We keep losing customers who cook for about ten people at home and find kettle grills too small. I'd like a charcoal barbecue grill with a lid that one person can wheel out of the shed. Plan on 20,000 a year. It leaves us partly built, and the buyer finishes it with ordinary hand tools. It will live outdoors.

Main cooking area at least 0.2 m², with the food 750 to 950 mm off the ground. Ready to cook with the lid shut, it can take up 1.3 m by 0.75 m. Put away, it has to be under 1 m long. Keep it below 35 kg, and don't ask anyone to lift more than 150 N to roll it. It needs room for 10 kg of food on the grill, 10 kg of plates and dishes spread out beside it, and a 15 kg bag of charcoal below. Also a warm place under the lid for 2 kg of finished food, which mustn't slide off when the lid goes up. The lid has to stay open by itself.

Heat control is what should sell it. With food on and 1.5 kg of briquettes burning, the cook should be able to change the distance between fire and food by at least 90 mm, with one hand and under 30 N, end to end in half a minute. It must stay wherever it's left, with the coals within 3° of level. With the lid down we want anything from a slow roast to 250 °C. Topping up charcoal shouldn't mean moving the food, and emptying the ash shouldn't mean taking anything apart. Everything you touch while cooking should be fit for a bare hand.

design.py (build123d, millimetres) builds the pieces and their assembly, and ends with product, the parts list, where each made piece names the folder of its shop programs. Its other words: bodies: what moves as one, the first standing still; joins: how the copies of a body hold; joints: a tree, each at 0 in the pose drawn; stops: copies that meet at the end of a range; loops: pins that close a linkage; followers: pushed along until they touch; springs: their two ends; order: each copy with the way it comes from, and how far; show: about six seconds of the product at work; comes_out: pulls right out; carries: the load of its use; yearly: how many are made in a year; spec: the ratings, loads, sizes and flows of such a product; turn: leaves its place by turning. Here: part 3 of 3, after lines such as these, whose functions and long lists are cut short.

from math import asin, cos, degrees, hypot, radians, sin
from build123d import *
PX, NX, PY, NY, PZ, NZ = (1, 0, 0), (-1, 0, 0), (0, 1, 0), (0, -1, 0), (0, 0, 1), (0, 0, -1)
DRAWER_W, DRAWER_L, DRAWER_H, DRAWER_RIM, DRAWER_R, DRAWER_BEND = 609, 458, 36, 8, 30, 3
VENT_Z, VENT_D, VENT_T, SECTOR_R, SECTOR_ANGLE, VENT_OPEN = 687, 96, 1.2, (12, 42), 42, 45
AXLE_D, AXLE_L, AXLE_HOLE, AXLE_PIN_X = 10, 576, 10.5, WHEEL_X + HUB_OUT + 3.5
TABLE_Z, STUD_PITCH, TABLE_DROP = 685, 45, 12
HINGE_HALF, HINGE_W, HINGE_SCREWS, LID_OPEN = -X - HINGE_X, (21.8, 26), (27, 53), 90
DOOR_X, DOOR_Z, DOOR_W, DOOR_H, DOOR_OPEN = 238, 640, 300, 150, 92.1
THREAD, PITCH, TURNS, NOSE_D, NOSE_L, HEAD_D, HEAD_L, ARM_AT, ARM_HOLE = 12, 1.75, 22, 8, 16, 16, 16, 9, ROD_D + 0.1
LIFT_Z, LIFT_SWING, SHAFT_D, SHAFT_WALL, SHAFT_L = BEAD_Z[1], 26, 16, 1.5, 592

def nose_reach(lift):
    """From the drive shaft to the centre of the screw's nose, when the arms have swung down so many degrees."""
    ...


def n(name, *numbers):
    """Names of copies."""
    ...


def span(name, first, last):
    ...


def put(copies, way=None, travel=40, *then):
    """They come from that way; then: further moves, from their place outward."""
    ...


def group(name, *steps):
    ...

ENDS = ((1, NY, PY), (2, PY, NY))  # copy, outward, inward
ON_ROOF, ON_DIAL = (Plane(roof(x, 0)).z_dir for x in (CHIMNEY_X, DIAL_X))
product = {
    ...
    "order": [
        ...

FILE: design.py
        # put together by the buyer
        group("lid", put(["@lid shell"]), put(n("Trim strip"), PX), put(["@handle 2"], PX), put(n("Handle screw", 1, 2), NX),
              put(span("Hinge spacer", 5, 8), NX), put(n("Upper hinge", 1, 2), NX), put(span("Hinge screw", 5, 8), NX), put(span("Hinge nut", 5, 8), PX),
              put(["@chimney"], ON_ROOF), put(n("Chimney screw", 1, 2), ON_ROOF), put(n("Chimney nut", 1, 2), -ON_ROOF), put(n("Thermometer"), ON_DIAL, 60), put(n("Thermometer nut"), -ON_DIAL, 60),
              *[step for k, out, inward in ENDS for step in (put(n("Rack bolt", k), out), put(n("Rack spacer", k), inward), put(n("Rack nut", k), inward))],
              put(["@rack"], PZ, 30, (40, 0, 0), (0, 0, -160))),
        group("drawer", put(["@tray"]), put(["@handle 3"], PX), put(n("Drawer screw", 1, 2), NX)),
        put(["@end 1"]), put(["@rear"], PY), put(n("Corner screw", 1), NY), put(["@front"], PY), put(n("Corner screw", 2), NY), put(["@end 2"], PY), put(n("Corner screw", 3, 4), PY),

        put(span("Hinge spacer", 1, 4), NX), put(n("Lower hinge", 1, 2), NX), put(span("Hinge screw", 1, 4), NX), put(span("Hinge nut", 1, 4), PX),
        *[step for k, out, inward in ENDS for step in (
            put([f"@vent {k}"], out), put(n("Wave washer", k), out), put(n("Vent screw", k), out), put(n("Vent nut", 2 * k - 1), inward), put(n("Vent nut", 2 * k), inward))],
        put(["@leg 1", "@leg 2"], NY), put(span("Leg screw", 1, 4), PY, 100, (0, 0, -220)), put(["@shelf"], PY), put(n("Shelf screw", 1, 2), PY),
        put(["@leg 3", "@leg 4"], PY), put(span("Leg screw", 5, 8), NY, 100, (0, 0, -220)), put(n("Shelf screw", 3, 4), NY),
        put(["@handle 1"], NY), put(n("Push handle screw", 1, 2), PY, 80, (0, 0, -180)), put(n("Foot", 1, 2), NZ, 60), put(n("Foot screw", 1, 2), PY), put(n("Axle"), PX, AXLE_L),
        *[step for k, way in ((1, NX), (2, PX)) for step in (put(n("Wheel", k), way, 70), put(n("Wheel washer", k), way), put(n("Axle split pin", k), PZ, 14, Vector(way) * 20))],
        put(["@lift"], PZ, 170),

        *[step for k, out, inward in ENDS for step in (put(n("Pan pin", k + 2), out, 14, (-30, 0, 0), (0, 0, 30), Vector(inward) * 30, (0, 0, 120)),
                                                       put(n("Pan washer", k + 2), inward, 10, (0, 0, 150)), put(n("Pan split pin", k + 2), PZ, 15, Vector(inward) * 20, (0, 0, 150)))],
        put(n("Charcoal pan"), PZ, 20, (-42, 0, 0), (0, 0, 42), (21, 0, 0), (0, 0, 100)), put(["@grate 1", "@grate 2"], PZ),
        put(["@lid"], PZ, 150),
        *[step for k, out, _ in ENDS for step in (put(n("Hinge pin", k), out), put(n("Hinge clip", k), (-1, 0, -0.7), 15))],
        put(["@table"], PY, 100), put(n("Table stud", 1, 2), PX), put(n("Table stud", 3, 4), NX), put(["@drawer"], PX, DRAWER_L + 10),
    ],
    "show": [{"move": {"table.turn": 90, "vent 1": VENT_OPEN, "vent 2": VENT_OPEN, "damper": 100, "drawer": 200}, "seconds": 1.2},
             {"move": {"table.slide": -TABLE_DROP, "drawer": 0, "latch": 90}, "seconds": 0.7},
             {"move": {"lid": LID_OPEN, "door": DOOR_OPEN}, "seconds": 1.3},
             *[{"move": {"crank": 360 * (nose_reach(lift) - nose_reach(0)) / PITCH, "lift": lift}, "seconds": 0.25, "steady": True} for lift in range(3, LIFT_SWING, 2)]],
}
